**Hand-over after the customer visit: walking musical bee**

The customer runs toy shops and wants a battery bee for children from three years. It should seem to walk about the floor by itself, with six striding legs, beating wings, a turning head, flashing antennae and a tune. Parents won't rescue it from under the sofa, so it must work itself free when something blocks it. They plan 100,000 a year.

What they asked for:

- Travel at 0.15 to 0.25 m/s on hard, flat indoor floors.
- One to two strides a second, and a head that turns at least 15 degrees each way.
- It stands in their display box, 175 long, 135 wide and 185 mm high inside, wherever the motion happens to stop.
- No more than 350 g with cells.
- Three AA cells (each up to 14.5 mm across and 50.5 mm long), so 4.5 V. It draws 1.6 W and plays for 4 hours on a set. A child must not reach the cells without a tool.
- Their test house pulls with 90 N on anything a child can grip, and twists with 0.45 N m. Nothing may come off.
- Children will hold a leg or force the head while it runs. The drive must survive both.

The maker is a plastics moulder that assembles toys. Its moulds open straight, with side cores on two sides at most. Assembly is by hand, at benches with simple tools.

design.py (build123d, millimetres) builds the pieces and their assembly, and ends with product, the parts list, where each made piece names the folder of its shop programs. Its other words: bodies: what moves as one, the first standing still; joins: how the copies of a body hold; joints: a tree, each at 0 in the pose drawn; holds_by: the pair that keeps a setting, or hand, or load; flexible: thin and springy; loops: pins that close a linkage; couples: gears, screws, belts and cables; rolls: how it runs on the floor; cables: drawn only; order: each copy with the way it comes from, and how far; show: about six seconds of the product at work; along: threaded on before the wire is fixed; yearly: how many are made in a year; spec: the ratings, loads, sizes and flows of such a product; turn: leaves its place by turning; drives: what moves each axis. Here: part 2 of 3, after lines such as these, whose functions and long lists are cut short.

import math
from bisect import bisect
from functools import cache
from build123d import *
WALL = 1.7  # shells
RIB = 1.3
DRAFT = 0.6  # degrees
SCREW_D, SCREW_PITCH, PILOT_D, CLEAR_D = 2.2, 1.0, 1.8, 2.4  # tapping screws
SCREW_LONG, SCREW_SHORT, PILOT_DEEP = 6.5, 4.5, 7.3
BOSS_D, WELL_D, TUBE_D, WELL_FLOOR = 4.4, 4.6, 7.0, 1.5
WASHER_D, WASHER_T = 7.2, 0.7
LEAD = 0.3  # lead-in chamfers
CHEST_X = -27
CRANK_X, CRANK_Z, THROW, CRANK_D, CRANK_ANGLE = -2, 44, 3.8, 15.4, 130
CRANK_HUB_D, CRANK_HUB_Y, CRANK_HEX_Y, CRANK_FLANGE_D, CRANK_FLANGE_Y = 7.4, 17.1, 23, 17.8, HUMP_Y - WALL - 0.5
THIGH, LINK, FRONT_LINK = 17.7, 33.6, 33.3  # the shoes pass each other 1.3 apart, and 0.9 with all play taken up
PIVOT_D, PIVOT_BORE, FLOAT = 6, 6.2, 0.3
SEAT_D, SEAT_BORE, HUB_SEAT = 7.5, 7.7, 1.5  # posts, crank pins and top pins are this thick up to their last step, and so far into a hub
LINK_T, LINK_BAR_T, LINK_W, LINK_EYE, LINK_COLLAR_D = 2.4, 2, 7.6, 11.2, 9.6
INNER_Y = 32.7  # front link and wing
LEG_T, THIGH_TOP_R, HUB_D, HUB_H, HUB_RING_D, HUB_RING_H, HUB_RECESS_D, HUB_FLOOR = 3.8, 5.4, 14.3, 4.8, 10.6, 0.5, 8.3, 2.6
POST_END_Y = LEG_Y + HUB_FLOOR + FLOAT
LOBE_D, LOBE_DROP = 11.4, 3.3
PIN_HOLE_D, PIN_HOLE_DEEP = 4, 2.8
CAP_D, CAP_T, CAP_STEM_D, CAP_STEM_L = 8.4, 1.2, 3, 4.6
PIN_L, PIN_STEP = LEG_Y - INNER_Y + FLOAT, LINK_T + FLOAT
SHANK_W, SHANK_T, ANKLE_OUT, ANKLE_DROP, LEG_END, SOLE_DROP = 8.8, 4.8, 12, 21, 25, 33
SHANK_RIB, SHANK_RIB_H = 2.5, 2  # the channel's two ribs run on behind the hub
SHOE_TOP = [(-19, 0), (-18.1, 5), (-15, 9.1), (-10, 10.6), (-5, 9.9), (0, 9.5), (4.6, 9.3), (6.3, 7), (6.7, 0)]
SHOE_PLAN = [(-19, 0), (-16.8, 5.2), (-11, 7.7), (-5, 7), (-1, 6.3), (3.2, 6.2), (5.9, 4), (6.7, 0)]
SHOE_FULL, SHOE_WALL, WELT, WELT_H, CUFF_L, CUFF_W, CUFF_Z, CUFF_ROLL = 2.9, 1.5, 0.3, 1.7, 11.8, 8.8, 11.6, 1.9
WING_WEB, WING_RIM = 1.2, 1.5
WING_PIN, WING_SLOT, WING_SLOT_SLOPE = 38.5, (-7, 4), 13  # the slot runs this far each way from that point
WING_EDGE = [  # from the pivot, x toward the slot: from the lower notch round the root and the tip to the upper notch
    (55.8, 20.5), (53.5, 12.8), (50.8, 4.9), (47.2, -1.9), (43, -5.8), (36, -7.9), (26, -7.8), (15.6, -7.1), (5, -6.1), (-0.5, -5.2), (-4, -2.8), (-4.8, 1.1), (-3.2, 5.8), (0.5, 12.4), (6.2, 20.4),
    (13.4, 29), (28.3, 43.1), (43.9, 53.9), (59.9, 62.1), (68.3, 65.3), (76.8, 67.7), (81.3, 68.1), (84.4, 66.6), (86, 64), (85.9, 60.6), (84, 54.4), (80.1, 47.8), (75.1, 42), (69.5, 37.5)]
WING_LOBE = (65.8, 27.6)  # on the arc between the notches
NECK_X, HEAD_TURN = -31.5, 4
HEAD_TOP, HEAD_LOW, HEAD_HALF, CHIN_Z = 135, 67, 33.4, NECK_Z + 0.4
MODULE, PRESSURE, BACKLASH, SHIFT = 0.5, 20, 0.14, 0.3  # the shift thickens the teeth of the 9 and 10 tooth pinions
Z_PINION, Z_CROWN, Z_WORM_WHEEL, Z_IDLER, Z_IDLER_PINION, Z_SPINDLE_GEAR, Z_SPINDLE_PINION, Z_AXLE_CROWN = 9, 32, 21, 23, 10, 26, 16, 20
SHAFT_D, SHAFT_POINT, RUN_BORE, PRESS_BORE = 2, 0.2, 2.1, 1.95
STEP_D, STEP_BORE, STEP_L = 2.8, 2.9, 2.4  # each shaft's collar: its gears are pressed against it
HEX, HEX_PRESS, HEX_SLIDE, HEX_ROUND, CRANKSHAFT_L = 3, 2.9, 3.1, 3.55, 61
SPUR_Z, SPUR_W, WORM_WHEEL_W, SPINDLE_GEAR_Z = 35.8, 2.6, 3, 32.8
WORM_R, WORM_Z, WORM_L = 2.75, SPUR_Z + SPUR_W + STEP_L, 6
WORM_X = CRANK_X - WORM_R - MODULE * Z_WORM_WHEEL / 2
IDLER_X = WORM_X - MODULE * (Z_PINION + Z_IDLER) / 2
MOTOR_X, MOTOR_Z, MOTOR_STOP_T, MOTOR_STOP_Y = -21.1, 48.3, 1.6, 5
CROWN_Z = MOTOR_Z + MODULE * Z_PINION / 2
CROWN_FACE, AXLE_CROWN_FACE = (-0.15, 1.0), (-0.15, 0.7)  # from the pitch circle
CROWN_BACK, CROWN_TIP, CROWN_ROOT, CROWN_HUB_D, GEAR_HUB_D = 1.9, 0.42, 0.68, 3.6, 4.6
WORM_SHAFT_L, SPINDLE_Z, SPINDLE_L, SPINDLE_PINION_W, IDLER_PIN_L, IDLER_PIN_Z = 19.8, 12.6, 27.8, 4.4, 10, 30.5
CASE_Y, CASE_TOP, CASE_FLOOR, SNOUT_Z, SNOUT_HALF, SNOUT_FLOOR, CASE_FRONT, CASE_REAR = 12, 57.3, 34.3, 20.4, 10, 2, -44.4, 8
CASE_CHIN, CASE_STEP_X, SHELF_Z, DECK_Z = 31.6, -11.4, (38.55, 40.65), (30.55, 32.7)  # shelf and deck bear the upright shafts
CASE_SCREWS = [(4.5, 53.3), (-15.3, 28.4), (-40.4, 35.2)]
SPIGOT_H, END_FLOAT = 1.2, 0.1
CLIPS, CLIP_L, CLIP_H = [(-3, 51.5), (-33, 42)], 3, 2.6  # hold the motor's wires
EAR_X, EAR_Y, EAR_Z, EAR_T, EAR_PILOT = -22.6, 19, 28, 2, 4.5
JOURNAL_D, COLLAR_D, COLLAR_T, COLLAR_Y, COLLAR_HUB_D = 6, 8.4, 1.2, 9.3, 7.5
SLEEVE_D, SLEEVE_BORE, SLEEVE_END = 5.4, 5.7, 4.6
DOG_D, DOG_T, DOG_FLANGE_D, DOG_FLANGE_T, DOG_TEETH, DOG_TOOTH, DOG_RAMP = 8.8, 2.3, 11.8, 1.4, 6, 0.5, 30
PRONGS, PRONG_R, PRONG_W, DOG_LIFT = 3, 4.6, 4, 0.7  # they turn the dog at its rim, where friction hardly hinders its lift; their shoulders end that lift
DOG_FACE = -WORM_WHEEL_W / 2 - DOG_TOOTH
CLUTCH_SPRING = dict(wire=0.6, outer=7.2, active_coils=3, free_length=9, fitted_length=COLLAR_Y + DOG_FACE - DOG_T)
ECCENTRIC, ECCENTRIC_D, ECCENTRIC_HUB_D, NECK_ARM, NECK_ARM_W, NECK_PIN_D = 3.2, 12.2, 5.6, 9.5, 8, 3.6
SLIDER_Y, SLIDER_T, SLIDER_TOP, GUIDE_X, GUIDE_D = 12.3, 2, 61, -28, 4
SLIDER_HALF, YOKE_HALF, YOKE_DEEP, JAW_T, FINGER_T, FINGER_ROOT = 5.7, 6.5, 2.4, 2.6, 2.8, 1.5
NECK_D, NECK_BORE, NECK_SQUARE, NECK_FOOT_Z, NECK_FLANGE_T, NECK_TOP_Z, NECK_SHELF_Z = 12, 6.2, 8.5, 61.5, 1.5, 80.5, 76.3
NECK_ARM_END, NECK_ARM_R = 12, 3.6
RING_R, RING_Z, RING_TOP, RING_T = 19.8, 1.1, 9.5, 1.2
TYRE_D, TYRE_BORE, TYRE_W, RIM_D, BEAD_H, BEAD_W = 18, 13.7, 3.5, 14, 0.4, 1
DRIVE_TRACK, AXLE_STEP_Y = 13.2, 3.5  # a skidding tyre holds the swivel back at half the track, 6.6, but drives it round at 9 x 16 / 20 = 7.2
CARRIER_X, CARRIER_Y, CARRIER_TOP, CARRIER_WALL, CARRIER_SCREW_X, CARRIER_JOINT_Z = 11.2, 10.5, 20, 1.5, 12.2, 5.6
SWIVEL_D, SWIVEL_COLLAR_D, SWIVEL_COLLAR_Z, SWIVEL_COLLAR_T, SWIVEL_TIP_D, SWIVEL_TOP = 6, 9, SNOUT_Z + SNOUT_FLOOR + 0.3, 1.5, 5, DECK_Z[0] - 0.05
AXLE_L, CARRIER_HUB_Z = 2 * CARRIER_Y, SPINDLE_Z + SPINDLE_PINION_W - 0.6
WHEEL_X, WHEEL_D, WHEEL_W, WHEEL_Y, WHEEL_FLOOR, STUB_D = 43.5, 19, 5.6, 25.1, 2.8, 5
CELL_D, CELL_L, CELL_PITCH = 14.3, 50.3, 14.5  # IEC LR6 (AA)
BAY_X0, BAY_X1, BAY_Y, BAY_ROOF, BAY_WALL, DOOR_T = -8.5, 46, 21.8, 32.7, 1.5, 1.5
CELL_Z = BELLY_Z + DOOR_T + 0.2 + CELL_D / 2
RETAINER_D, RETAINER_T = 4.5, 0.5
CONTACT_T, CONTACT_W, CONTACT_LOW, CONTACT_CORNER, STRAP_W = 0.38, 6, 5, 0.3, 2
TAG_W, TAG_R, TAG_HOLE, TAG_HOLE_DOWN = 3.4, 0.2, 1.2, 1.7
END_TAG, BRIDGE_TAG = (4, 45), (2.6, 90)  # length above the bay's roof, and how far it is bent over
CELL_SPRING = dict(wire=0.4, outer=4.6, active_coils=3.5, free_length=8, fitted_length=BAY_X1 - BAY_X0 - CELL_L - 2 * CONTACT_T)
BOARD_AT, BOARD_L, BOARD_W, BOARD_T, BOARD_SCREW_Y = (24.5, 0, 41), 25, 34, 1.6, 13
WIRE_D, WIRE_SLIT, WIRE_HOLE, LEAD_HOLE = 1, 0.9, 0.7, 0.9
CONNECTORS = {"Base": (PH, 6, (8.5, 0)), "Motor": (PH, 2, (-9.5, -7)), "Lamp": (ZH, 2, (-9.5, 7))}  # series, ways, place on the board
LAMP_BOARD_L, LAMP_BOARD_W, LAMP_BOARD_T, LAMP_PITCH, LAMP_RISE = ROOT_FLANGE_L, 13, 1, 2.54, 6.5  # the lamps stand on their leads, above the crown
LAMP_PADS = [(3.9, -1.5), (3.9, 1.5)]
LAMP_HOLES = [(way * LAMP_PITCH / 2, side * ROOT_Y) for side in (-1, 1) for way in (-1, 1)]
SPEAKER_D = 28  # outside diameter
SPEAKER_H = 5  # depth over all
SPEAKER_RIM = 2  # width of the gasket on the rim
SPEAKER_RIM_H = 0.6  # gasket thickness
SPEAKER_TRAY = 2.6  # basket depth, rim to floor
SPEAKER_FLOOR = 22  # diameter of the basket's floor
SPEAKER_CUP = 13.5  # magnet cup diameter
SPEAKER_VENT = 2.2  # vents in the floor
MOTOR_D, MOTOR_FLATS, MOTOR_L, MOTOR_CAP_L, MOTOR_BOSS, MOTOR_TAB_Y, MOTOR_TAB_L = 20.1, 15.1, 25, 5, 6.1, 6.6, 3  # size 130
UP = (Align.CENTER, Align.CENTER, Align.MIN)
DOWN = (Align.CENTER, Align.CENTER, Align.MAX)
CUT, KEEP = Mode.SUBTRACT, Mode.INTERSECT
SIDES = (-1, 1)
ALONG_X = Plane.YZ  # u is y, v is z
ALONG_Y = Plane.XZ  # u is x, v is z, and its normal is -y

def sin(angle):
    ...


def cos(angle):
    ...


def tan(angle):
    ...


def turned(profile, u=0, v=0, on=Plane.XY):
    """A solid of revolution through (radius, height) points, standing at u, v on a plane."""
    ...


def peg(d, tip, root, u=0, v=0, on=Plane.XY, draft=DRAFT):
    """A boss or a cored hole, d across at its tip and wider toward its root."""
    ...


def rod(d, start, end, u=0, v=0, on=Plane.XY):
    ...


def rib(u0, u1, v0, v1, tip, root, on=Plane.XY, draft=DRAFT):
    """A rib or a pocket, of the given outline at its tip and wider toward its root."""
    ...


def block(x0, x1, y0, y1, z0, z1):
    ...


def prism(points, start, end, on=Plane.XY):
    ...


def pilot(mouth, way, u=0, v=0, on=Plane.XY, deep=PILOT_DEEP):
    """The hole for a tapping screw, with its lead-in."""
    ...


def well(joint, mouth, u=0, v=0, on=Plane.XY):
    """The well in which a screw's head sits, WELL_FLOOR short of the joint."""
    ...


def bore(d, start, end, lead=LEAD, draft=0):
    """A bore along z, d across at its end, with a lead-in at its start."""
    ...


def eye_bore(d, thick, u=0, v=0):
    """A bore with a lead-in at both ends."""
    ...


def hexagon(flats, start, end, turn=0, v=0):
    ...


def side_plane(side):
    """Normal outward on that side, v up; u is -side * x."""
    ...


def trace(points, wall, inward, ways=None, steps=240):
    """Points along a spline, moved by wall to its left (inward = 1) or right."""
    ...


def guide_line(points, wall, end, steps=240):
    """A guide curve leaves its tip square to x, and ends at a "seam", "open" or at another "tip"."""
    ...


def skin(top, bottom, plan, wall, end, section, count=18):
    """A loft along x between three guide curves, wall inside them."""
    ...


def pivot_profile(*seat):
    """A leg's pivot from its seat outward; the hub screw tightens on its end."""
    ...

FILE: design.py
def make_neck_post():
    top, half = NECK_FOOT_Z + NECK_FLANGE_T, NECK_SQUARE / 2
    with BuildPart() as neck:
        with BuildSketch(Plane.XY.offset(NECK_FOOT_Z)):
            Circle(NECK_D / 2 + 1.8)
            with Locations((0, NECK_ARM / 2)):
                RectangleRounded(NECK_ARM_W, 2 * NECK_ARM_END - NECK_ARM, NECK_ARM_R)
        extrude(amount=NECK_FLANGE_T)
        add(peg(NECK_D - 0.1, CHIN_Z - 0.1, top))
        add(block(-half, half, -half, half, CHIN_Z - 0.1, CHIN_Z + WALL + 0.2) & rod(NECK_D - 0.4, top, NECK_TOP_Z))
        add(turned([(0, CHIN_Z + WALL + 0.2), (NECK_D / 2 - 0.05, CHIN_Z + WALL + 0.2), (NECK_D / 2 - 0.13, NECK_TOP_Z - 0.5), (NECK_D / 2 - 0.6, NECK_TOP_Z), (0, NECK_TOP_Z)]))
        pin = CASE_TOP + 0.8
        add(turned([(0, pin), (NECK_PIN_D / 2 - 0.5, pin), (NECK_PIN_D / 2 - 0.03, pin + 0.5), (NECK_PIN_D / 2, NECK_FOOT_Z), (0, NECK_FOOT_Z)], 0, NECK_ARM))
        add(bore(NECK_BORE, NECK_FOOT_Z, NECK_TOP_Z, draft=DRAFT), mode=CUT)  # passes the lamps' plug
        add(block(0, NECK_D, -WIRE_SLIT / 2, WIRE_SLIT / 2, NECK_TOP_Z - CLIP_H, NECK_TOP_Z), mode=CUT)  # their wires are pressed into it from above
    return neck.part


# ---------------------------------------------------------------- legs and wings
SHANK_FRONT = [(-6.9, HUB_H - 0.3), (-12.3, 11.1), (-ANKLE_DROP, ANKLE_OUT + SHANK_T / 2)]
SHANK_BACK = [(-11.6, 0), (-15.1, 6.2), (-ANKLE_DROP, ANKLE_OUT - SHANK_T / 2)]


def make_leg():
    """The hub's axis is z, outward; the thigh points to +y."""
    with BuildPart() as shank:
        with BuildSketch(ALONG_X):
            with BuildLine():
                ThreePointArc(*SHANK_FRONT)
                Polyline(SHANK_FRONT[2], (-LEG_END + 0.1, SHANK_FRONT[2][1]), (-LEG_END, SHANK_BACK[2][1]), SHANK_BACK[2])
                ThreePointArc(*SHANK_BACK)
                Polyline(SHANK_BACK[0], (-HUB_D / 2 + 1, 0), (-HUB_D / 2 + 1, SHANK_FRONT[0][1]), SHANK_FRONT[0])
            make_face()
        extrude(amount=SHANK_W, both=True)
        add(prism([(-SHANK_W / 2, 0), (SHANK_W / 2, 0), (SHANK_W / 2 - 20 * tan(1), 20), (20 * tan(1) - SHANK_W / 2, 20)], 0, SOLE_DROP, ALONG_Y), mode=KEEP)
        front = [f for f in shank.faces() if f.normal_at().Z > 0.3 and f.center().Z > LEG_T]
        fillet([e for f in front for e in f.edges() if abs(e.center().X) > 1], 1.1)
    with BuildPart() as channel:  # on the shank's inner side
        with BuildSketch(ALONG_X):
            with BuildLine():
                roof, end = ANKLE_OUT + 0.7, 1.4 - LEG_END
                ThreePointArc((-10.4, 4.4), (-14.4, 9.7), (-ANKLE_DROP + 0.5, roof))
                Polyline((-ANKLE_DROP + 0.5, roof), (end + 0.2, roof), (end, -1), (-10.2, -1), (-10.4, 4.4))
            make_face()
        extrude(amount=SHANK_W, both=True)
        add(rib(SHANK_RIB - SHANK_W / 2, SHANK_W / 2 - SHANK_RIB, -SOLE_DROP, 0, roof + 1, -2, draft=1), mode=KEEP)
    with BuildPart() as leg:
        with BuildSketch() as thigh:
            with BuildLine():
                crown = CenterArc((0, THIGH), THIGH_TOP_R, 12, 156)
                for end, side in ((crown @ 0, 1), (crown @ 1, -1)):
                    TangentArc(end, (side * 3.9, 4), tangent=(side * sin(12), -cos(12)))
                Line((-3.9, 4), (3.9, 4))
            make_face()
        extrude(amount=LEG_T, taper=1)
        fillet(leg.faces().sort_by(Axis.Z)[-1].edges(), 1)
        for d, drop, high in ((LOBE_D, LOBE_DROP, LEG_T), (HUB_D, 0, HUB_H)):
            boss = peg(d - 0.1, high, 0, 0, -drop, draft=1)
            add(boss.fillet(0.9, boss.edges().filter_by(GeomType.CIRCLE).group_by(Axis.Z)[-1]))
        add(turned([(0, HUB_H - 0.1), (HUB_RING_D / 2, HUB_H - 0.1), (HUB_RING_D / 2 - 0.3, HUB_H + HUB_RING_H), (0, HUB_H + HUB_RING_H)]))
        add(shank.part - channel.part)
        clear, toe = -LINK_EYE / 2 - 0.5, SHANK_BACK[0][0]
        add([prism([(toe, 0), (toe + SHANK_RIB_H, -SHANK_RIB_H), (clear - 0.8, -SHANK_RIB_H), (clear, 0)], side * (SHANK_W / 2 - SHANK_RIB + 0.3), side * (SHANK_W / 2 - 0.05), ALONG_X) for side in SIDES])
        add([bore(SEAT_BORE, 0, HUB_SEAT), bore(PIVOT_BORE, HUB_SEAT, HUB_H, 0.2), peg(HUB_RECESS_D, HUB_FLOOR, HUB_H + 1)], mode=CUT)
        add(rib(-1.5, 1.5, HUB_D / 2 + 0.6, THIGH - SEAT_D / 2 - 1, LEG_T - 1.7, 0), mode=CUT)
        thick, thin = SEAT_D / 2, PIVOT_D / 2  # the top pin: thick in a link, thin in the wing
        add(turned([(0, 0), (thick + LEAD, 0), (thick, -LEAD), (thick, 0.4 - PIN_STEP), (thick - 0.4, -PIN_STEP), (thin + LEAD, -PIN_STEP), (thin, -PIN_STEP - LEAD), (thin, LEAD - PIN_L), (thin - LEAD, -PIN_L), (0, -PIN_L)], 0, THIGH))
        add(bore(CAP_STEM_D + 0.03, -PIN_L, CAP_STEM_L - PIN_L + 0.3, 0.2, DRAFT).moved(Pos(0, THIGH)), mode=CUT)
        add(turned([(0, LEG_T - PIN_HOLE_DEEP), (PIN_HOLE_D / 2 - 0.05, LEG_T - PIN_HOLE_DEEP), (PIN_HOLE_D / 2, LEG_T - 0.25), (PIN_HOLE_D / 2 + 0.25, LEG_T), (0, LEG_T)], 0, THIGH), mode=CUT)
    return leg.part


def make_pin_cap():  # keeps link and wing on a leg's top pin
    with BuildPart() as cap:
        with BuildSketch(Plane.XZ) as section:
            Polygon((0, -CAP_T), (CAP_D / 2, -CAP_T), (CAP_D / 2, 0), (CAP_STEM_D / 2, 0), (CAP_STEM_D / 2, CAP_STEM_L - 0.4), (CAP_STEM_D / 2 - 0.3, CAP_STEM_L), (0, CAP_STEM_L), align=None)
            fillet(section.vertices().group_by(Axis.Y)[0].sort_by(Axis.X)[-1], 0.7)
        revolve(axis=Axis.Z)
    return cap.part


def link_blank(length):
    with BuildPart() as blank:
        with Locations((0, length / 2, 0)):
            Box(LINK_W, length, LINK_BAR_T, align=UP)
        fillet(blank.edges().filter_by(Axis.Y).group_by(Axis.Z)[-1], 0.6)
        for y in (0, length):
            eye = rod(LINK_EYE, 0, LINK_T, 0, y)
            add(eye.fillet(0.6, eye.edges().group_by(Axis.Z)[-1]))
    return blank.part


def make_link():
    with BuildPart() as link:
        add(link_blank(LINK))
        add([eye_bore(SEAT_BORE, LINK_T, 0, y) for y in (0, LINK)], mode=CUT)
    return link.part


def make_front_link():
    """Its collar reaches across the cross link's layer to the front leg."""
    top = LINK_T + PIN_STEP
    with BuildPart() as link:
        add(link_blank(FRONT_LINK))
        add(peg(LINK_COLLAR_D, top, LINK_T, 0, FRONT_LINK))
        add([eye_bore(SEAT_BORE, LINK_T), eye_bore(PIVOT_BORE, LINK_T, 0, FRONT_LINK), bore(SEAT_BORE, top, LINK_T, 0.2).moved(Pos(0, FRONT_LINK))], mode=CUT)
    return link.part


def arch(x, half, low, high, full):
    """A section across x that stands on a flat foot."""
    radii = [(abs(cos(15 * k)) ** full + abs(sin(15 * k)) ** full) ** (-1 / full) for k in range(13)]
    points = [Vector(x, half * r * cos(15 * k), low + (high - low) * r * sin(15 * k)) for k, r in enumerate(radii)]
    return Wire([Edge.make_spline(points, parameters=list(range(13))), Edge.make_line(points[-1], points[0])])


def shoe_form(wall):
    return skin(SHOE_TOP, SHOE_TOP, SHOE_PLAN, wall, "tip", lambda x, half, _, high, t: arch(x, half, -0.2 if wall else 0.4, high, SHOE_FULL), 22)


def make_shoe():
    """The sole is z = 0, the toe points to -x."""
    socket = SOLE_DROP - LEG_END
    with BuildPart() as welt:
        for z, inset in ((0, -WELT), (WELT_H, -WELT / 3)):
            edge = guide_line(SHOE_PLAN, inset, "tip", 32)
            with BuildSketch(Plane.XY.offset(z)):
                with BuildLine():
                    Spline(*edge, *[(x, -y) for x, y in edge[-2:0:-1]], periodic=True)
                make_face()
        loft(ruled=True)
    with BuildPart() as cuff:
        for z in (2 * WELT_H, CUFF_Z):
            with BuildSketch(Plane.XY.offset(z)):
                less = 2 * (z - CUFF_Z) * tan(1)
                RectangleRounded(CUFF_L - less, CUFF_W - less, 3)
        loft(ruled=True)
        fillet(cuff.edges().group_by(Axis.Z)[-1], CUFF_ROLL)
    with BuildPart() as shoe:
        add(shoe_form(0))
        add(welt.part)
        add(cuff.part)
        add(shoe_form(SHOE_WALL) - rib(-CUFF_L / 2, CUFF_L, -CUFF_L, CUFF_L, socket - RIB, CUFF_Z), mode=CUT)  # hollow from below
        add(rib(-SHANK_W / 2 + 0.12, SHANK_W / 2 - 0.12, -SHANK_T / 2 - 0.03, SHANK_T / 2 + 0.03, socket, CUFF_Z + 1), mode=CUT)
    return shoe.part


def make_wing():
    """Alike on both faces; it turns about z, and its slot lies on x."""
    with BuildSketch() as outline:
        with BuildLine():
            Spline(*WING_EDGE)
            ThreePointArc(WING_EDGE[-1], WING_LOBE, WING_EDGE[0])
        make_face()
        fillet(outline.vertices(), 0.6)
    first, last = WING_SLOT
    slot = Pos(WING_PIN) * Rot(0, 0, WING_SLOT_SLOPE) * Pos((first + last) / 2)
    with BuildSketch() as field:
        with BuildLine():
            edge = Spline(*trace(WING_EDGE, WING_RIM, -1, steps=100))
            lobe = ThreePointArc(*trace([WING_EDGE[-1], WING_LOBE, WING_EDGE[0]], WING_RIM, -1, steps=2))
            for start, end in ((edge @ 1, lobe @ 0), (lobe @ 1, edge @ 0)):
                RadiusArc(start, end, -WING_RIM)
        make_face()
        Circle(PIVOT_BORE / 2 + 2, mode=CUT)
        with Locations(slot):
            SlotCenterToCenter(last - first, PIVOT_BORE + 2 * WING_RIM, mode=CUT)
    with BuildPart() as wing:
        extrude(outline.sketch, LINK_T)
        fillet(wing.faces().filter_by(Plane.XY).edges(), 0.6)
        sunk = (LINK_T - WING_WEB) / 2
        for z in (0, LINK_T - sunk):
            extrude(field.sketch.moved(Pos(0, 0, z)), sunk, dir=(0, 0, 1), mode=CUT)
        with BuildSketch():
            Circle(PIVOT_BORE / 2)
            with Locations(slot):
                SlotCenterToCenter(last - first, PIVOT_BORE)
        extrude(amount=LINK_T, mode=CUT)
        chamfer(wing.edges(Select.LAST).filter_by(Plane.XY), LEAD)
    return wing.part


def make_crank():
    """z is the distance from the bee's middle; the pin lies at +y. The flange behind the shell keeps it on its shaft."""
    face, flange, shaft = INNER_Y - FLOAT, CRANK_FLANGE_Y, CRANKSHAFT_L / 2
    r, hub = CRANK_D / 2, CRANK_HUB_D / 2
    with BuildPart() as crank:
        with BuildSketch(Plane.XZ):
            Polygon((0, CRANK_HUB_Y), (hub, CRANK_HUB_Y), (hub + 0.15, shaft), (r - 1.55, shaft), (r - 1.5, flange - RIB), (CRANK_FLANGE_D / 2, flange - RIB), (CRANK_FLANGE_D / 2, flange), (r, flange), (r - 0.05, face), (0, face), align=None)
        revolve(axis=Axis.Z)
        add(turned(pivot_profile((0, face), (SEAT_D / 2, face)), 0, THROW))
        add(pilot(POST_END_Y, -1, 0, THROW, deep=POST_END_Y - face), mode=CUT)
        add([bore(HEX / cos(30) + 0.04, CRANK_HUB_Y, CRANK_HEX_Y, draft=DRAFT), hexagon(HEX_PRESS, CRANK_HEX_Y, shaft), peg(HEX - 0.4, CRANK_HEX_Y + 0.4, CRANK_HEX_Y, draft=45)], mode=CUT)
    return crank.part


def make_rear_wheel():
    r = WHEEL_D / 2
    with BuildPart() as wheel:
        with BuildSketch(Plane.XZ) as section:
            Polygon((STUB_D / 2 + 0.45, 0), (4.2, 0), (4.25, 1.6), (5.9, 1.6), (6, WHEEL_W - 1.7), (r - 1.6, WHEEL_W - 1.7), (r - 1.5, 0), (r, 0), (r - 0.08, WHEEL_W - 0.4), (r - 1.4, WHEEL_W - 0.4), (r - 1.7, WHEEL_W),
                    (4.5, WHEEL_W), (4.3, WHEEL_FLOOR), (STUB_D / 2 + 0.15, WHEEL_FLOOR), (STUB_D / 2 + 0.15, 0.3), align=None)
            fillet(section.vertices().sort_by(Axis.X)[-2], 0.9)
        revolve(axis=Axis.Z)
    return wheel.part


# ---------------------------------------------------------------- gears
def involute(angle):
    return math.tan(angle) - angle


def half_tooth(teeth, r, shift):
    """Half the angle that a spur tooth takes at radius r, in radians, without backlash."""
    base = MODULE * teeth / 2 * cos(PRESSURE)
    return (math.pi / 2 + 2 * shift * tan(PRESSURE)) / teeth + involute(math.radians(PRESSURE)) - involute(math.acos(min(base / r, 1)))


def spur(teeth, start, end, shift=0):
    """Involute teeth, the first along +x."""
    pitch = MODULE * teeth / 2
    root, tip = pitch - (1.25 - max(shift, 0)) * MODULE, pitch + (0.9 + shift / 2) * MODULE
    low = max(root + 0.05, pitch * cos(PRESSURE))
    flank = [(r, half_tooth(teeth, r, shift) - BACKLASH / 4 / pitch) for r in (root, low, (low + tip) / 2, tip)]
    edges = []
    for k in range(teeth):
        up, down, following = ([Vector(r * math.cos(t), r * math.sin(t), start) for r, a in flank for t in [2 * math.pi * n / teeth + way * a]] for n, way in ((k, -1), (k, 1), (k + 1, -1)))
        edges += [Edge.make_line(*up[:2]), Edge.make_three_point_arc(*up[1:]), Edge.make_line(up[3], down[3]), Edge.make_three_point_arc(*down[:0:-1]), Edge.make_line(down[1], down[0]), Edge.make_line(down[0], following[0])]
    return Solid.extrude(Face(Wire(edges)), (0, 0, end - start))


def crown(teeth, pinion, shift, face):
    """A face gear's disc: the pitch plane is z = 0, the teeth point up, and a gap lies along +x."""
    pitch, small = MODULE * teeth / 2, MODULE * pinion / 2
    tip, root = CROWN_TIP - shift * MODULE / 2, CROWN_ROOT + shift * MODULE / 2
    sections = []
    for r in (pitch + face[0], pitch + face[1]):
        rolling = r * pinion / teeth
        slope = math.tan(math.acos(small * cos(PRESSURE) / rolling))
        half = lambda z: math.pi * r / teeth - rolling * half_tooth(pinion, rolling, shift) - (rolling - small + z) * slope - BACKLASH / 2
        top = min(tip, (half(0) - 0.08) / slope)
        foot = min(half(-root), math.pi * r / teeth - 0.16)
        sections.append(Wire.make_polygon([(r, -foot, -root - 0.1), (r, -half(top), top), (r, half(top), top), (r, foot, -root - 0.1)]))
    with BuildPart() as gear:
        add(rod(2 * r + 0.2, -CROWN_BACK, -root))
        with PolarLocations(0, teeth, 180 / teeth):
            add(Solid.make_loft(sections, True))
    return gear.part


def make_crown_gear():
    """Its hub stands on the worm, and is slim where the motor's shaft ends."""
    back, foot = -CROWN_BACK - 0.6, CROWN_Z - WORM_Z - WORM_L
    with BuildPart() as gear:
        add(crown(Z_CROWN, Z_PINION, SHIFT, CROWN_FACE))
        add([rod(GEAR_HUB_D, back, -CROWN_BACK), peg(CROWN_HUB_D, foot, -CROWN_BACK)])
        add(bore(PRESS_BORE, foot, back, 0.2), mode=CUT)
    return gear.part


def make_pinion():
    with BuildPart() as gear:
        add(spur(Z_PINION, 0, SPUR_W, SHIFT))
        add(bore(PRESS_BORE, 0, SPUR_W, 0.2), mode=CUT)
    return gear.part


def make_idler():
    """A wheel, with its pinion below it."""
    low = SPINDLE_GEAR_Z - SPUR_Z
    with BuildPart() as gear:
        add([spur(Z_IDLER, 0, SPUR_W, -SHIFT), spur(Z_IDLER_PINION, low, 0, SHIFT)])
        add(bore(RUN_BORE, low, SPUR_W, 0.2), mode=CUT)
    return gear.part


def make_spindle_pinion():
    """The spindle's end stops on the floor of its bore, z = 0."""
    floor = 0.9
    with BuildPart() as gear:
        add(spur(Z_SPINDLE_PINION, -floor, SPINDLE_PINION_W - floor))
        add(bore(PRESS_BORE, SPINDLE_PINION_W - floor, 0, 0.2), mode=CUT)
    return gear.part


def make_spindle_gear():
    hub = SPUR_Z + SPUR_W - SPINDLE_GEAR_Z
    with BuildPart() as gear:
        add([spur(Z_SPINDLE_GEAR, 0, SPUR_W, -SHIFT), peg(GEAR_HUB_D, hub, SPUR_W)])
        add(bore(PRESS_BORE, 0, hub, 0.2), mode=CUT)
    return gear.part

def make_worm():
    """Single start, right-handed; a groove lies at +x, level with the crankshaft."""
    lead, tip, root = math.pi * MODULE, WORM_R + 0.9 * MODULE, WORM_R - 1.25 * MODULE
    half = lambda r: lead / 4 + BACKLASH / 4 + (r - WORM_R) * tan(PRESSURE)
    groove = Face(Wire.make_polygon([(r, 0, way * half(r)) for r, way in ((root, -1), (tip + 0.1, -1), (tip + 0.1, 1), (root, 1))]))
    turn = Solid.sweep(groove, Wire([Edge.make_helix(lead, lead, WORM_R)]), is_frenet=True)
    with BuildPart() as worm:
        Cylinder(tip, WORM_L, rotation=(0, 0, 45), align=UP)
        for k in range(-3, 3):
            add(turn.moved(Pos(0, 0, CRANK_Z - WORM_Z + k * lead)), mode=CUT)
        add(bore(PRESS_BORE, 0, WORM_L, 0.2), mode=CUT)
    return worm.part


def dog_teeth(foot, crest, turn):
    """Ramps whose edges all point at the axis, so that dog and wheel ride over each other on their whole flanks."""
    middle, run = 90 / DOG_TEETH - 0.5, math.degrees(DOG_TOOTH / tan(DOG_RAMP) / (SLEEVE_BORE + DOG_D) * 2)
    corners = ((-middle - run, foot), (middle + run, foot), (middle - run, crest), (run - middle, crest))
    tooth = Solid.make_loft([Wire.make_polygon([(r, r * tan(angle), z) for angle, z in corners]) for r in (SLEEVE_BORE / 2 - 0.5, DOG_D / 2 + 0.5)], True) & rod(DOG_D - 0.2, foot, crest)
    return [tooth.rotate(Axis.Z, turn + 360 * k / DOG_TEETH) for k in range(DOG_TEETH)]


def make_worm_wheel():
    """Loose on the clutch driver's sleeve; it drives the crankshaft through the dog."""
    face = WORM_WHEEL_W / 2
    with BuildPart() as wheel:
        add(spur(Z_WORM_WHEEL, -face, face))
        add(dog_teeth(-face, DOG_FACE, 180 / DOG_TEETH))
        add(bore(SLEEVE_BORE, face, DOG_FACE, 0.2), mode=CUT)
    return wheel.part


def prongs(play, tip, root):
    prong = rib(PRONG_R - play, DOG_FLANGE_D, -PRONG_W / 2 - play, PRONG_W / 2 + play, tip, root)
    return [prong.rotate(Axis.Z, 360 * k / PRONGS) for k in range(PRONGS)]


def make_clutch_dog():
    back = DOG_FACE - DOG_T
    with BuildPart() as dog:
        add([rod(DOG_D, back, DOG_FACE), rod(DOG_FLANGE_D, back, back + DOG_FLANGE_T)])
        add(dog_teeth(DOG_FACE, DOG_FACE + DOG_TOOTH, 0))
        add([*prongs(0.12, back, DOG_FACE), bore(SLEEVE_BORE, back, DOG_FACE + DOG_TOOTH)], mode=CUT)
    return dog.part


def make_clutch_driver():
    """Keyed on the crankshaft. Its sleeve carries spring, dog and worm wheel, and the collar closes it; its journal reaches the left crank."""
    end, back, journal, sleeve = END_FLOAT - CRANK_HUB_Y, -COLLAR_Y - COLLAR_T, JOURNAL_D / 2, SLEEVE_D / 2
    with BuildPart() as driver:
        with BuildSketch(Plane.XZ):
            Polygon((0, end), (journal - 0.1 - LEAD, end), (journal - 0.1, end + LEAD), (journal, -SLIDER_Y), (journal, back), (DOG_FLANGE_D / 2, back), (DOG_FLANGE_D / 2, -COLLAR_Y),
                    (sleeve + 0.11, -COLLAR_Y), (sleeve, WORM_WHEEL_W / 2), (sleeve, SLEEVE_END - 0.2), (sleeve - 0.2, SLEEVE_END), (0, SLEEVE_END), align=None)
        revolve(axis=Axis.Z)
        tip = DOG_FACE - DOG_T + DOG_FLANGE_T
        shoulders = prongs(0.6, DOG_FACE - DOG_T - DOG_LIFT, -COLLAR_Y)
        add([prong & peg(DOG_FLANGE_D - 0.16, tip, -COLLAR_Y) for prong in (*prongs(0, tip, -COLLAR_Y), *shoulders)])
        add([hexagon(HEX_SLIDE, end, -SLIDER_Y), peg(HEX - 0.4, end + 0.7, end, draft=45), peg(HEX_ROUND + 0.05, -SLIDER_Y, SLEEVE_END, draft=0.5)], mode=CUT)
    return driver.part


def make_shaft_collar():
    """Pressed on the driver's sleeve until this bottoms; the clutch is then a closed unit."""
    face, hub, journal = WORM_WHEEL_W / 2, COLLAR_HUB_D / 2, JOURNAL_D / 2
    with BuildPart() as collar:
        with BuildSketch(Plane.XZ):
            Polygon((0, face), (hub, face), (hub + 0.1, COLLAR_Y), (COLLAR_D / 2, COLLAR_Y), (COLLAR_D / 2, COLLAR_Y + COLLAR_T), (journal, COLLAR_Y + COLLAR_T), (journal, SLIDER_Y - LEAD), (journal - LEAD, SLIDER_Y), (0, SLIDER_Y), align=None)
        revolve(axis=Axis.Z)
        add([bore(SLEEVE_D - 0.08, face, SLEEVE_END, 0.2), bore(HEX_ROUND, SLEEVE_END, SLIDER_Y, draft=DRAFT)], mode=CUT)
    return collar.part


SLIDER_SHIFT = -NECK_ARM * sin(HEAD_TURN)
ECCENTRIC_ANGLE = math.degrees(math.acos(SLIDER_SHIFT / ECCENTRIC))


def make_eccentric():
    """Keyed on the crankshaft, between the collar and the right crank."""
    end = CRANK_HUB_Y - SLIDER_Y - END_FLOAT
    with BuildPart() as disc:
        add([rod(ECCENTRIC_D, 0, YOKE_DEEP - 0.2, 0, ECCENTRIC), rod(ECCENTRIC_HUB_D, 0, end)])
        add(peg(5, 1.2, YOKE_DEEP, 0, ECCENTRIC + 2.3) - rod(ECCENTRIC_HUB_D, 0, end), mode=CUT)
        add([hexagon(HEX_SLIDE, 0, end, ECCENTRIC_ANGLE - CRANK_ANGLE), peg(HEX - 0.4, 0.6, 0, draft=45)], mode=CUT)
    return disc.part


def yoke_room():
    jaw = ECCENTRIC_D / 2 + 0.1
    return block(CRANK_X - jaw, CRANK_X + jaw, CRANK_Z - YOKE_HALF - 1, CRANK_Z + YOKE_HALF + 1, -YOKE_DEEP, 0)


def make_head_slider():
    """A yoke on the eccentric and two fingers on the neck's pin; it runs on a post and on the eccentric's hub. Drawn in mid stroke, its inner face on z = 0."""
    yoke, finger, travel = ECCENTRIC_D / 2 + 0.1 + JAW_T, NECK_PIN_D / 2 + 0.1, ECCENTRIC + 0.3
    front, back, low, high = GUIDE_X - travel - GUIDE_D / 2 - 1.9, NECK_X + finger + FINGER_T, CRANK_Z - SLIDER_HALF, CRANK_Z + SLIDER_HALF
    with BuildPart() as slider:
        with BuildSketch():
            Polygon((front, low), (CRANK_X, low), (CRANK_X, high), (back + 6, high), (back, CASE_TOP), (back, SLIDER_TOP), (front, SLIDER_TOP), align=None)
        extrude(amount=-SLIDER_T)
        add(block(CRANK_X - yoke, CRANK_X + yoke, CRANK_Z - YOKE_HALF, CRANK_Z + YOKE_HALF, -YOKE_DEEP - SLIDER_T, 0))
        add(yoke_room(), mode=CUT)
        with BuildSketch():
            for x, d in ((GUIDE_X, GUIDE_D), (CRANK_X, ECCENTRIC_HUB_D)):
                with Locations((x, CRANK_Z)):
                    SlotCenterToCenter(2 * travel, d + 0.2)
        extrude(amount=-YOKE_DEEP - SLIDER_T, mode=CUT)
        add([block(NECK_X + side * finger, NECK_X + side * (finger + FINGER_T), CASE_TOP + 0.4, SLIDER_TOP, -FINGER_ROOT, SLIDER_Y - NECK_ARM + 2.6) for side in SIDES])
    return slider.part


def shaft_profile(length, *collar):
    r, step = SHAFT_D / 2, STEP_D / 2
    shoulders = [(r, collar[0]), (step, collar[0]), (step, collar[1]), (r, collar[1])] if collar else []
    return [(0, 0), (r - SHAFT_POINT, 0), (r, SHAFT_POINT), *shoulders, (r, length - SHAFT_POINT), (r - SHAFT_POINT, length), (0, length)]


def shaft(*sizes):
    with BuildPart() as wire:
        with BuildSketch(Plane.XZ):
            Polygon(*shaft_profile(*sizes), align=None)
        revolve(axis=Axis.Z)
    return wire.part


WORM_SHAFT = (WORM_SHAFT_L, SPUR_W, SPUR_W + STEP_L)  # length, and from where to where the collar runs
SPINDLE = (SPINDLE_L, DECK_Z[0] + 0.15 - SPINDLE_Z, SPINDLE_GEAR_Z - SPINDLE_Z)
AXLE = (AXLE_L, AXLE_L / 2 - AXLE_STEP_Y, AXLE_L / 2 + AXLE_STEP_Y)


def make_worm_shaft():  # the three 2 mm shafts are knurled under their gears and wheels, and drawn plain
    return shaft(*WORM_SHAFT)


def make_spindle():
    return shaft(*SPINDLE)


def make_axle():
    return shaft(*AXLE)


def make_crankshaft():
    with BuildPart() as bar:
        with BuildSketch():
            RegularPolygon(HEX / 2, 6, major_radius=False)
        extrude(amount=CRANKSHAFT_L / 2, both=True)
    return bar.part


def coil(sizes):
    with BuildPart() as spring:
        Cylinder(sizes["outer"] / 2, sizes["fitted_length"], align=UP)
        Cylinder(sizes["outer"] / 2 - sizes["wire"], sizes["fitted_length"], align=UP, mode=CUT)
    return spring.part


def make_clutch_spring():
    return coil(CLUTCH_SPRING)


def make_cell_spring():
    return coil(CELL_SPRING)


# ---------------------------------------------------------------- gearbox and bump-and-go unit
def case_outline(inset):
    front, rear, low, top = CHEST_X - SNOUT_HALF + inset, CHEST_X + SNOUT_HALF - inset, SNOUT_Z + inset, CASE_TOP - inset
    nose, chin, step, floor, tail = CASE_FRONT + inset, CASE_CHIN + inset, CASE_STEP_X - inset, CASE_FLOOR + inset, CASE_REAR - inset
    return [(nose, chin), (front, chin), (front, low), (rear, low), (step, low + 7), (step, floor), (tail, floor), (tail, top), (nose + 1, top), (nose, top - 1)]


def shaft_seat(d, start, end, x):
    """Half lies in each side of the case, with a lead-in at the joint."""
    r = d / 2
    return [rod(d, start, end, x), prism([(x - r - LEAD, 0), (x - r + LEAD, -2 * LEAD), (x + r - LEAD, -2 * LEAD), (x + r + LEAD, 0), (x + r - LEAD, 2 * LEAD), (x - r + LEAD, 2 * LEAD)], start, end)]


def gearbox(side):
    """One half of the case, parted in the plane of its upright shafts."""
    on, out, room = side_plane(side), CASE_Y, CASE_Y - RIB
    bar = lambda x0, x1, z0, z1, tip=0: rib(-side * x0, -side * x1, z0, z1, tip, out, on)
    can_top, can_end = MOTOR_Z + MOTOR_FLATS / 2 + 0.15, CASE_FRONT + RIB
    guide_end = SLIDER_Y + SLIDER_T + 0.2
    guide_floor = guide_end - SCREW_SHORT
    front, rear, motor_end = CHEST_X - SNOUT_HALF, CHEST_X + SNOUT_HALF, MOTOR_X - MOTOR_L - END_FLOAT
    hollow = [(can_end, CASE_CHIN + RIB), (front + RIB, CASE_CHIN + RIB), (front + RIB, SNOUT_Z + SNOUT_FLOOR), (rear - 0.1, SNOUT_Z + SNOUT_FLOOR), (CASE_STEP_X - RIB, SNOUT_Z + 7.5), (CASE_STEP_X - RIB, CASE_FLOOR + RIB), (CASE_REAR - RIB, CASE_FLOOR + RIB), (CASE_REAR - RIB, can_top), (can_end, can_top)]
    with BuildPart() as space:
        with BuildSketch(on):
            Polygon(*[(-side * x, z) for x, z in hollow[::-side]], align=None)
        extrude(amount=room, taper=DRAFT)
        add([bar(CASE_FRONT, WORM_X + 2.6, *SHELF_Z), bar(front, CASE_STEP_X, *DECK_Z),
             bar(MOTOR_X + 0.1, IDLER_X + 2.2, SHELF_Z[1] - 1, IDLER_PIN_Z + IDLER_PIN_L + 1.1), bar(IDLER_X - 2.2, CASE_STEP_X, IDLER_PIN_Z - 1.1, DECK_Z[0] + 1),  # close the idler pin's seats
             bar(MOTOR_X + 0.15, MOTOR_X + 1.4, SHELF_Z[1] - 1, CASE_TOP), bar(WORM_X - 2.4, WORM_X + 2.4, CROWN_Z + CROWN_BACK + 0.75, CASE_TOP),
             bar(MOTOR_X - 18, MOTOR_X - 16, MOTOR_Z - 4, MOTOR_Z + 4, MOTOR_D / 2 + 0.05)], mode=CUT)
        if side > 0:  # behind the slider's post
            add(peg(BOSS_D, guide_floor, out, -GUIDE_X, CRANK_Z, on), mode=CUT)
        add([peg(TUBE_D if side < 0 else BOSS_D, 0, out, -side * x, z, on) for x, z in CASE_SCREWS], mode=CUT)
    with BuildPart() as case:
        with BuildSketch(on):
            Polygon(*[(-side * x, z) for x, z in case_outline(0)[::-side]], align=None)
        extrude(amount=out, taper=DRAFT)
        add(space.part, mode=CUT)
        window = rod(MOTOR_D + 0.3, CASE_FRONT - 1, can_end + 0.5, 0, MOTOR_Z, ALONG_X)  # passes the full outline of a size 130 motor
        add(window & rib(-side * (CASE_FRONT - 2), -side * (can_end + 1), SHELF_Z[1] + 0.1, can_top - 0.15, out, -1, on), mode=CUT)
        stop = lambda x0, x1, z0, z1: rib(-side * x0, -side * x1, z0, z1, MOTOR_STOP_Y, 0, on)  # behind the motor's end cap, below its terminals
        add([stop(motor_end - MOTOR_STOP_T, CASE_FRONT + 0.5, SHELF_Z[0] + 0.2, SHELF_Z[1] - 0.05), stop(motor_end - MOTOR_STOP_T, motor_end - 0.05, SHELF_Z[0] + 0.2, MOTOR_Z - MOTOR_BOSS / 2 - 0.2)])
        add(rib(-side * (EAR_X - 4.2), -side * (EAR_X + 4.2), EAR_Z + 0.03, EAR_Z + EAR_T - 0.03, EAR_Y + 2, out - 0.5, on))  # ear
        add([rod(EAR_PILOT + 0.2, EAR_Z - 1, EAR_Z + 3, EAR_X, side * EAR_Y), rib(-side * (EAR_X - EAR_PILOT / 2 - 0.1), -side * (EAR_X + EAR_PILOT / 2 + 0.1), EAR_Z - 1, EAR_Z + 3, EAR_Y, EAR_Y + 4, on, 2)], mode=CUT)
        for x, seats in ((WORM_X, [(STEP_BORE, SPUR_Z + 1, WORM_Z + 1), (RUN_BORE, CROWN_Z, SPUR_Z + WORM_SHAFT_L + END_FLOAT)]),
                         (IDLER_X, [(SHAFT_D + 0.02, IDLER_PIN_Z - 0.1, IDLER_PIN_Z + IDLER_PIN_L + 0.1)]),
                         (CHEST_X, [(SWIVEL_D + 0.2, SNOUT_Z - 1, SWIVEL_COLLAR_Z), (STEP_BORE, DECK_Z[0] - 1, DECK_Z[1] + 1), (RUN_BORE, SHELF_Z[0] - 1, SHELF_Z[1] + 1)])):
            add([cut for seat in seats for cut in shaft_seat(*seat, x)], mode=CUT)
        add(rod(MOTOR_BOSS + 0.1, MOTOR_X - 2, MOTOR_X + 2, 0, MOTOR_Z, ALONG_X), mode=CUT)
        add(bore(JOURNAL_D + 0.2, room - 0.05, out + 1).moved(on.location * Pos(-side * CRANK_X, CRANK_Z)), mode=CUT)
        for x, z in CASE_SCREWS:  # the screws' bosses locate the halves
            if side < 0:
                add([well(SPIGOT_H, out + 1, x, z, on), rod(BOSS_D + 0.1, 0, SPIGOT_H, x, z, on)], mode=CUT)
            else:
                add(turned([(0, 0.2), (BOSS_D / 2 - 0.03, 0.2), (BOSS_D / 2 - 0.03, 0.3 - SPIGOT_H), (BOSS_D / 2 - 0.33, -SPIGOT_H), (0, -SPIGOT_H)], -x, z, on))
                add(pilot(-SPIGOT_H, 1, -x, z, on, room + SPIGOT_H), mode=CUT)
        if side > 0:  # post for the head slider
            add(turned([(0, out - 0.2), (GUIDE_D / 2 + 1.2, out - 0.2), (GUIDE_D / 2 + 1.2, SLIDER_Y - 0.05), (GUIDE_D / 2, SLIDER_Y - 0.05), (GUIDE_D / 2, guide_end), (0, guide_end)], -GUIDE_X, CRANK_Z, on))
            add(pilot(guide_end, -1, -GUIDE_X, CRANK_Z, on, SCREW_SHORT + 0.1), mode=CUT)
        else:  # pairs of lugs grip the motor's wires, clear of the crankshaft
            add([rib(x - CLIP_L / 2, x + CLIP_L / 2, z + way * WIRE_SLIT / 2, z + way * (WIRE_SLIT / 2 + RIB), out + CLIP_H, out - 0.2, on, 0) for x, z in CLIPS for way in SIDES])
    return case.part


def make_gearbox_left():
    return gearbox(-1)


def make_gearbox_right():
    return gearbox(1)


def make_carrier():
    """A box round both wheels. Its neck turns in the gearbox's snout, runs on the spindle above that, and bears the nose with its tip."""
    low, axle, roof = RING_Z + RIB + 0.05, TYRE_D / 2, CARRIER_TOP - CARRIER_WALL
    hub, collar = CARRIER_HUB_Z, SWIVEL_COLLAR_Z + SWIVEL_COLLAR_T
    with BuildPart() as carrier:
        add(rib(-CARRIER_X + 0.1, CARRIER_X - 0.1, -CARRIER_Y + 0.1, CARRIER_Y - 0.1, CARRIER_TOP, low))
        add([peg(BOSS_D, CARRIER_TOP - 5, CARRIER_JOINT_Z, side * CARRIER_SCREW_X) for side in SIDES])
        x, y = CARRIER_X - CARRIER_WALL - 0.1, CARRIER_Y - CARRIER_WALL - 0.1
        add(rib(-x, x, -y, y, roof, low), mode=CUT)
        add(turned([(0, hub), (GEAR_HUB_D / 2, hub), (GEAR_HUB_D / 2 + 0.05, roof + 0.5), (SWIVEL_D / 2, roof + 0.5), (SWIVEL_D / 2, SWIVEL_COLLAR_Z), (SWIVEL_COLLAR_D / 2, SWIVEL_COLLAR_Z), (SWIVEL_COLLAR_D / 2 - 0.05, collar),
                    (SWIVEL_TIP_D / 2 + 0.1, collar), (SWIVEL_TIP_D / 2, SWIVEL_TOP - LEAD), (SWIVEL_TIP_D / 2 - LEAD, SWIVEL_TOP), (0, SWIVEL_TOP)]))
        for side in SIDES:  # the ring's screw tubes locate it here
            add([peg(TUBE_D, CARRIER_JOINT_Z, low - 0.1, side * CARRIER_SCREW_X), pilot(CARRIER_JOINT_Z, 1, side * CARRIER_SCREW_X, deep=SCREW_LONG)], mode=CUT)
        r = RUN_BORE / 2
        add([bore(RUN_BORE, SWIVEL_TOP, hub, 0.2),
             rod(RUN_BORE, -CARRIER_Y - 1, CARRIER_Y + 1, 0, axle, ALONG_Y), rib(-r, r, -CARRIER_Y - 1, CARRIER_Y + 1, axle, low, draft=2)], mode=CUT)
    return carrier.part


def make_drive_ring():
    """Closes the carrier from below; its rim overlaps the skirt."""
    floor, axle = RING_Z + RIB, TYRE_D / 2
    with BuildPart() as ring:
        with BuildSketch(Plane.XZ) as section:
            Polygon((0, RING_Z), (RING_R - 0.1, RING_Z), (RING_R, RING_TOP), (RING_R - RING_T, RING_TOP), (RING_R - RING_T - 0.1, floor), (0, floor), align=None)
            fillet(section.vertices().group_by(Axis.Y)[0].sort_by(Axis.X)[-1], 1)
        revolve(axis=Axis.Z)
        for side in SIDES:
            add([peg(TUBE_D - 0.2, CARRIER_JOINT_Z, RING_Z + 0.5, side * CARRIER_SCREW_X), rib(-0.95, 0.95, side * (CARRIER_Y - 1.4), side * (CARRIER_Y - 0.2), axle - RUN_BORE / 2, floor - 0.2)])
            add([well(CARRIER_JOINT_Z, RING_Z - 0.1, side * CARRIER_SCREW_X), block(-7.2, 7.2, side * (DRIVE_TRACK - TYRE_W - 1) / 2, side * (DRIVE_TRACK + TYRE_W + 1) / 2, RING_Z - 0.1, floor + 0.1)], mode=CUT)
    return ring.part


def rim_line(r):
    """Across the rim, over the bead that keeps the tyre on."""
    middle = TYRE_W / 2
    return [(r, middle - BEAD_W), (r + BEAD_H, middle - BEAD_W / 2), (r + BEAD_H, middle + BEAD_W / 2), (r, middle + BEAD_W)]


def make_drive_wheel():
    """Its hub stops on the axle's collar, and runs against the carrier's side."""
    inside, r, boss = (DRIVE_TRACK - TYRE_W) / 2, RIM_D / 2, GEAR_HUB_D / 2
    start, end = AXLE_STEP_Y - inside, CARRIER_Y - CARRIER_WALL - END_FLOAT - inside
    with BuildPart() as wheel:
        with BuildSketch(Plane.XZ):
            Polygon((0, start), (boss, start), (boss, 0), (r, 0), *rim_line(r), (r, TYRE_W - LEAD), (r - LEAD, TYRE_W), (r - 1.3, TYRE_W), (r - 1.35, RIB), (boss + 0.05, RIB), (boss, end - 0.5), (boss - 0.5, end), (0, end), align=None)
        revolve(axis=Axis.Z)
        add(bore(PRESS_BORE, start, end, 0.2), mode=CUT)
    return wheel.part


def make_axle_crown():
    """The right drive wheel, with the crown's teeth on its inner face."""
    pitch_plane = (MODULE * Z_SPINDLE_PINION - DRIVE_TRACK + TYRE_W) / 2
    with BuildPart() as wheel:
        add(crown(Z_AXLE_CROWN, Z_SPINDLE_PINION, 0, AXLE_CROWN_FACE).moved(Pos(0, 0, pitch_plane) * Rot(180, 0, 0)))
        Hole(GEAR_HUB_D / 2 - 0.5)
        add(make_drive_wheel())
    return wheel.part


def make_tyre():
    r = TYRE_BORE / 2
    with BuildPart() as tyre:
        with BuildSketch(Plane.XZ) as section:
            Polygon((r, 0), (TYRE_D / 2, 0), (TYRE_D / 2, TYRE_W), (r, TYRE_W), *rim_line(r)[::-1], align=None)
            fillet(section.vertices().group_by(Axis.X)[-1], 0.8)
        revolve(axis=Axis.Z)
    return tyre.part


# ---------------------------------------------------------------- contacts and boards
END_PLACES, BRIDGE_PLACES = [0], [-CELL_PITCH / 2, CELL_PITCH / 2]
ROOF_TOP = BAY_ROOF + BAY_WALL - CELL_Z


def contact_outline(places, tag):
    """A tongue for the cell at each place, joined by a strap; each has a tag in the bay's roof, and the last tag stands out above it."""
    roof, strap, points = BAY_ROOF - CELL_Z, STRAP_W - CONTACT_LOW, []
    for x in places[::-1]:
        top = ROOF_TOP + tag * (x == places[-1])
        half = lambda way, foot: [(x + way * w / 2, y) for w, y in ((CONTACT_W, foot), (CONTACT_W, roof), (TAG_W, roof), (TAG_W, top))]
        points += [*half(1, -CONTACT_LOW if x == places[-1] else strap), *half(-1, -CONTACT_LOW if x == places[0] else strap)[::-1]]
    return points


def contact_blank(places, tag):
    with BuildPart() as plate:
        with BuildSketch() as flat:
            Polygon(*contact_outline(places, tag), align=None)
            fillet(flat.vertices(), CONTACT_CORNER)
            if places == END_PLACES:  # for the wire
                with Locations((0, ROOF_TOP + tag - TAG_HOLE_DOWN)):
                    Circle(TAG_HOLE / 2, mode=CUT)
        extrude(amount=CONTACT_T)
    return plate.part


def contact(places, tag, angle):
    """The long tag is bent over the bay's roof after fitting."""
    blank, arc = contact_blank(places, tag), math.radians(angle) * (TAG_R + CONTACT_T / 2)
    fold = Axis((0, ROOF_TOP, CONTACT_T + TAG_R), (1, 0, 0))
    with BuildPart() as plate:
        add(blank.split(Plane.XZ.offset(-ROOF_TOP), Keep.TOP))
        with BuildSketch(Plane.XZ.offset(-ROOF_TOP)):
            with Locations((places[-1], CONTACT_T / 2)):
                Rectangle(TAG_W, CONTACT_T)
        revolve(axis=fold, revolution_arc=angle)
        add(blank.split(Plane.XZ.offset(-ROOF_TOP - arc), Keep.BOTTOM).moved(Pos(0, -arc)).rotate(fold, angle))
    return plate.part


def make_end_contact():
    return contact(END_PLACES, *END_TAG)


def make_bridge_contact():
    return contact(BRIDGE_PLACES, *BRIDGE_TAG)


def pin_places(name):
    series, ways, (x, y) = CONNECTORS[name]
    return [(x, y + (k - (ways - 1) / 2) * series["pitch"]) for k in range(ways)]


def make_main_board():
    with BuildPart() as board:
        with BuildSketch():
            RectangleRounded(BOARD_L, BOARD_W, 1)
            with Locations(*[(0, side * BOARD_SCREW_Y) for side in SIDES]):
                Circle(CLEAR_D / 2, mode=CUT)
            for name, (series, _, _) in CONNECTORS.items():
                with Locations(*pin_places(name)):
                    Circle(series["hole"] / 2, mode=CUT)
        extrude(amount=BOARD_T)
    return board.part


def make_lamp_board():
    with BuildPart() as board:
        with BuildSketch():
            Rectangle(LAMP_BOARD_L, LAMP_BOARD_W)
            with Locations(*LAMP_HOLES):
                Circle(LEAD_HOLE / 2, mode=CUT)
            with Locations(*LAMP_PADS):
                Circle(WIRE_HOLE / 2, mode=CUT)
        extrude(amount=LAMP_BOARD_T)
    return board.part


# ---------------------------------------------------------------- bought parts
def screw(length, washer=0):
    head, high = (1.95, washer + 1.5) if washer else (2.1, 1.83)
    rim = [(WASHER_D / 2, 0), (WASHER_D / 2, washer), (head, washer)] if washer else [(head, 0)]
    with BuildPart() as fastener:
        with BuildSketch(Plane.XZ):
            with BuildLine():
                Polyline((0, high), (0, -length), (0.2, -length), (SCREW_D / 2, 1.76 - length), (SCREW_D / 2, 0), *rim, (head, high - 0.8))
                TangentArc((head, high - 0.8), (head - 0.7, high), tangent=(0, 1))
                Line((head - 0.7, high), (0, high))
            make_face()
        revolve(axis=Axis.Z)
        add([prism([(-1.15, high + 0.1), (-0.4, high - 1.2), (0.4, high - 1.2), (1.15, high + 0.1)], -0.25, 0.25, on) for on in (ALONG_X, ALONG_Y)], mode=CUT)
    return fastener.part


def make_screw():
    return screw(SCREW_LONG)


def make_hub_screw():
    return screw(SCREW_LONG, WASHER_T)


def make_short_hub_screw():
    return screw(SCREW_SHORT, WASHER_T)


def make_retaining_washer():  # grips the thread of the door's screw, which so stays in the door
    with BuildPart() as washer:
        Cylinder(RETAINER_D / 2, RETAINER_T, align=DOWN)
        Hole(SCREW_D / 2)
    return washer.part


def make_idler_pin():
    return shaft(IDLER_PIN_L)


def make_cell():
    with BuildPart() as cell:
        Cylinder(CELL_D / 2, CELL_L - 1.2, align=UP)
        chamfer(cell.edges().filter_by(GeomType.CIRCLE), 0.4)
        Cylinder(2.55, CELL_L, align=UP)
    return cell.part


def make_lamp():
    with BuildPart() as lamp:
        Cylinder(1.5, 5.2, align=UP)
        fillet(lamp.edges().group_by(Axis.Z)[-1], 1.4)
        Cylinder(1.9, 1, align=UP)
        with Locations(*[(way * LAMP_PITCH / 2, 0) for way in SIDES]):
            Cylinder(LEAD_HOLE / 2 - 0.12, LAMP_RISE + LAMP_BOARD_T + 1.2, align=DOWN)
    return lamp.part


def plug_body(series, ways, grip=0):
    """What enters the socket, with the rib that keys it; the pins' row lies along y."""
    half = (ways - 1) * series["pitch"] / 2 + series["ends"]
    return [block(0.5 - series["front"], series["back"] - 0.5 + grip, 0.5 - half, half - 0.5, 1.5, series["high"]), block(-series["front"], 0, series["ends"] - half, half - series["ends"], 2.5, series["high"])], half


def socket(series, ways):
    room, half = plug_body(series, ways)
    with BuildPart() as header:
        add(block(-series["front"], series["back"], -half, half, 0, series["high"]))
        add(room, mode=CUT)
        with GridLocations(0, series["pitch"], 1, ways):
            Cylinder(0.25, 3.4, align=DOWN)
    return header.part


def plug(series, ways):
    body, half = plug_body(series, ways, grip=0.05)
    with BuildPart() as housing:
        add([*body, block(-series["front"], series["back"], -half, half, series["high"], series["mated"])])
    return housing.part


def make_base_socket():
    return socket(*CONNECTORS["Base"][:2])


def make_base_plug():
    return plug(*CONNECTORS["Base"][:2])


def make_motor_socket():
    return socket(*CONNECTORS["Motor"][:2])


def make_motor_plug():
    return plug(*CONNECTORS["Motor"][:2])


def make_lamp_socket():
    return socket(*CONNECTORS["Lamp"][:2])


def make_lamp_plug():
    return plug(*CONNECTORS["Lamp"][:2])


def make_motor():
    with BuildPart() as motor:
        for less, top, length in ((0, 0, MOTOR_L - MOTOR_CAP_L), (1, MOTOR_CAP_L - MOTOR_L, MOTOR_CAP_L)):  # steel can, plastic end cap
            with BuildSketch(Plane.XY.offset(top)):
                Circle((MOTOR_D - less) / 2)
                Rectangle(MOTOR_D, MOTOR_FLATS - less, mode=KEEP)
            extrude(amount=-length)
        fillet(motor.faces().sort_by(Axis.Z)[-1].edges(), 0.9)
        Cylinder(MOTOR_BOSS / 2, 1.6, align=UP)
        Cylinder(SHAFT_D / 2 + 0.02, 5.2, mode=CUT)
        with Locations((0, 0, -MOTOR_L)):
            Cylinder(MOTOR_BOSS / 2, 1.5, align=DOWN)
            with Locations(*[(side * MOTOR_TAB_Y, 0) for side in SIDES]):
                Box(0.4, 2, MOTOR_TAB_L, align=DOWN)  # terminals
    return motor.part


def make_motor_shaft():  # knurled under the pinion, and drawn plain
    with BuildPart() as spindle:
        add(rod(SHAFT_D, -2.5, 9))
        chamfer(spindle.edges().group_by(Axis.Z)[-1], 0.2)
    return spindle.part


def make_speaker_basket():
    a, b, g = SPEAKER_D / 2 - SPEAKER_RIM - 0.8, SPEAKER_FLOOR / 2, -SPEAKER_RIM_H
    with BuildPart() as basket:
        with BuildSketch(Plane.XZ):  # 0.5 mm sheet, pressed to a tray with a flat rim
            with BuildLine():
                Polyline((0, -SPEAKER_TRAY), (b, -SPEAKER_TRAY), (a, g), (SPEAKER_D / 2, g), (SPEAKER_D / 2, g - 0.5), (a + 0.5, g - 0.5), (b + 0.4, -SPEAKER_TRAY - 0.5), (0, -SPEAKER_TRAY - 0.5), close=True)
            make_face()
        revolve(axis=Axis.Z)
        with PolarLocations((SPEAKER_CUP + SPEAKER_FLOOR) / 4, 6):
            Cylinder(SPEAKER_VENT / 2, 100, mode=Mode.SUBTRACT)
        with Locations((0, 0, -SPEAKER_H)):
            Cylinder(SPEAKER_CUP / 2, SPEAKER_H - SPEAKER_TRAY, align=(Align.CENTER, Align.CENTER, Align.MIN))  # the magnet in its cup
        fillet(basket.edges().group_by(Axis.Z)[0], 0.5)
    return basket.part


def make_speaker_cone():
    a, g, c = SPEAKER_D / 2 - SPEAKER_RIM, -SPEAKER_RIM_H, SPEAKER_CUP * 0.36
    roll, low = 0.07 * SPEAKER_D, -SPEAKER_TRAY + 0.6
    with BuildPart() as cone:
        with BuildSketch(Plane.XZ):  # rim, roll, cone and dome: one curve drawn twice, 0.25 mm apart
            with BuildLine():
                for up in (0, 0.25):
                    Line((a - 0.02, g + up), (a - 0.8, g + up))
                    ThreePointArc((a - 0.8, g + up), (a - 0.8 - roll / 2, g + up + 0.1 * roll), (a - 0.8 - roll, g + up))
                    Line((a - 0.8 - roll, g + up), (c, low + up))
                    ThreePointArc((c, low + up), (c / 2, low + up + 0.19 * c), (0, low + up + 0.25 * c))
                Line((a - 0.02, g), (a - 0.02, g + 0.25))
                Line((0, low + 0.25 * c), (0, low + 0.25 * c + 0.25))
            make_face()
        revolve(axis=Axis.Z)
    return cone.part


def make_speaker_gasket():
    with BuildPart() as gasket:
        Cylinder(SPEAKER_D / 2, SPEAKER_RIM_H, align=(Align.CENTER, Align.CENTER, Align.MAX))
        Cylinder(SPEAKER_D / 2 - SPEAKER_RIM, SPEAKER_RIM_H, align=(Align.CENTER, Align.CENTER, Align.MAX), mode=Mode.SUBTRACT)
    return gasket.part


def make_speaker_terminals():
    wide = (SPEAKER_FLOOR - SPEAKER_CUP) / 2 - 0.6
    with BuildPart() as terminals:
        with Locations((0, -(SPEAKER_FLOOR + SPEAKER_CUP) / 4, -SPEAKER_TRAY - 0.5)):
            Box(SPEAKER_CUP * 0.38, wide, 0.6, align=(Align.CENTER, Align.CENTER, Align.MAX))
        with Locations((-SPEAKER_CUP * 0.1, -(SPEAKER_FLOOR + SPEAKER_CUP) / 4, -SPEAKER_TRAY - 1.1), (SPEAKER_CUP * 0.1, -(SPEAKER_FLOOR + SPEAKER_CUP) / 4, -SPEAKER_TRAY - 1.1)):
            Cylinder(min(wide, SPEAKER_CUP * 0.2) * 0.4, 0.2, align=(Align.CENTER, Align.CENTER, Align.MAX))  # solder
    return terminals.part
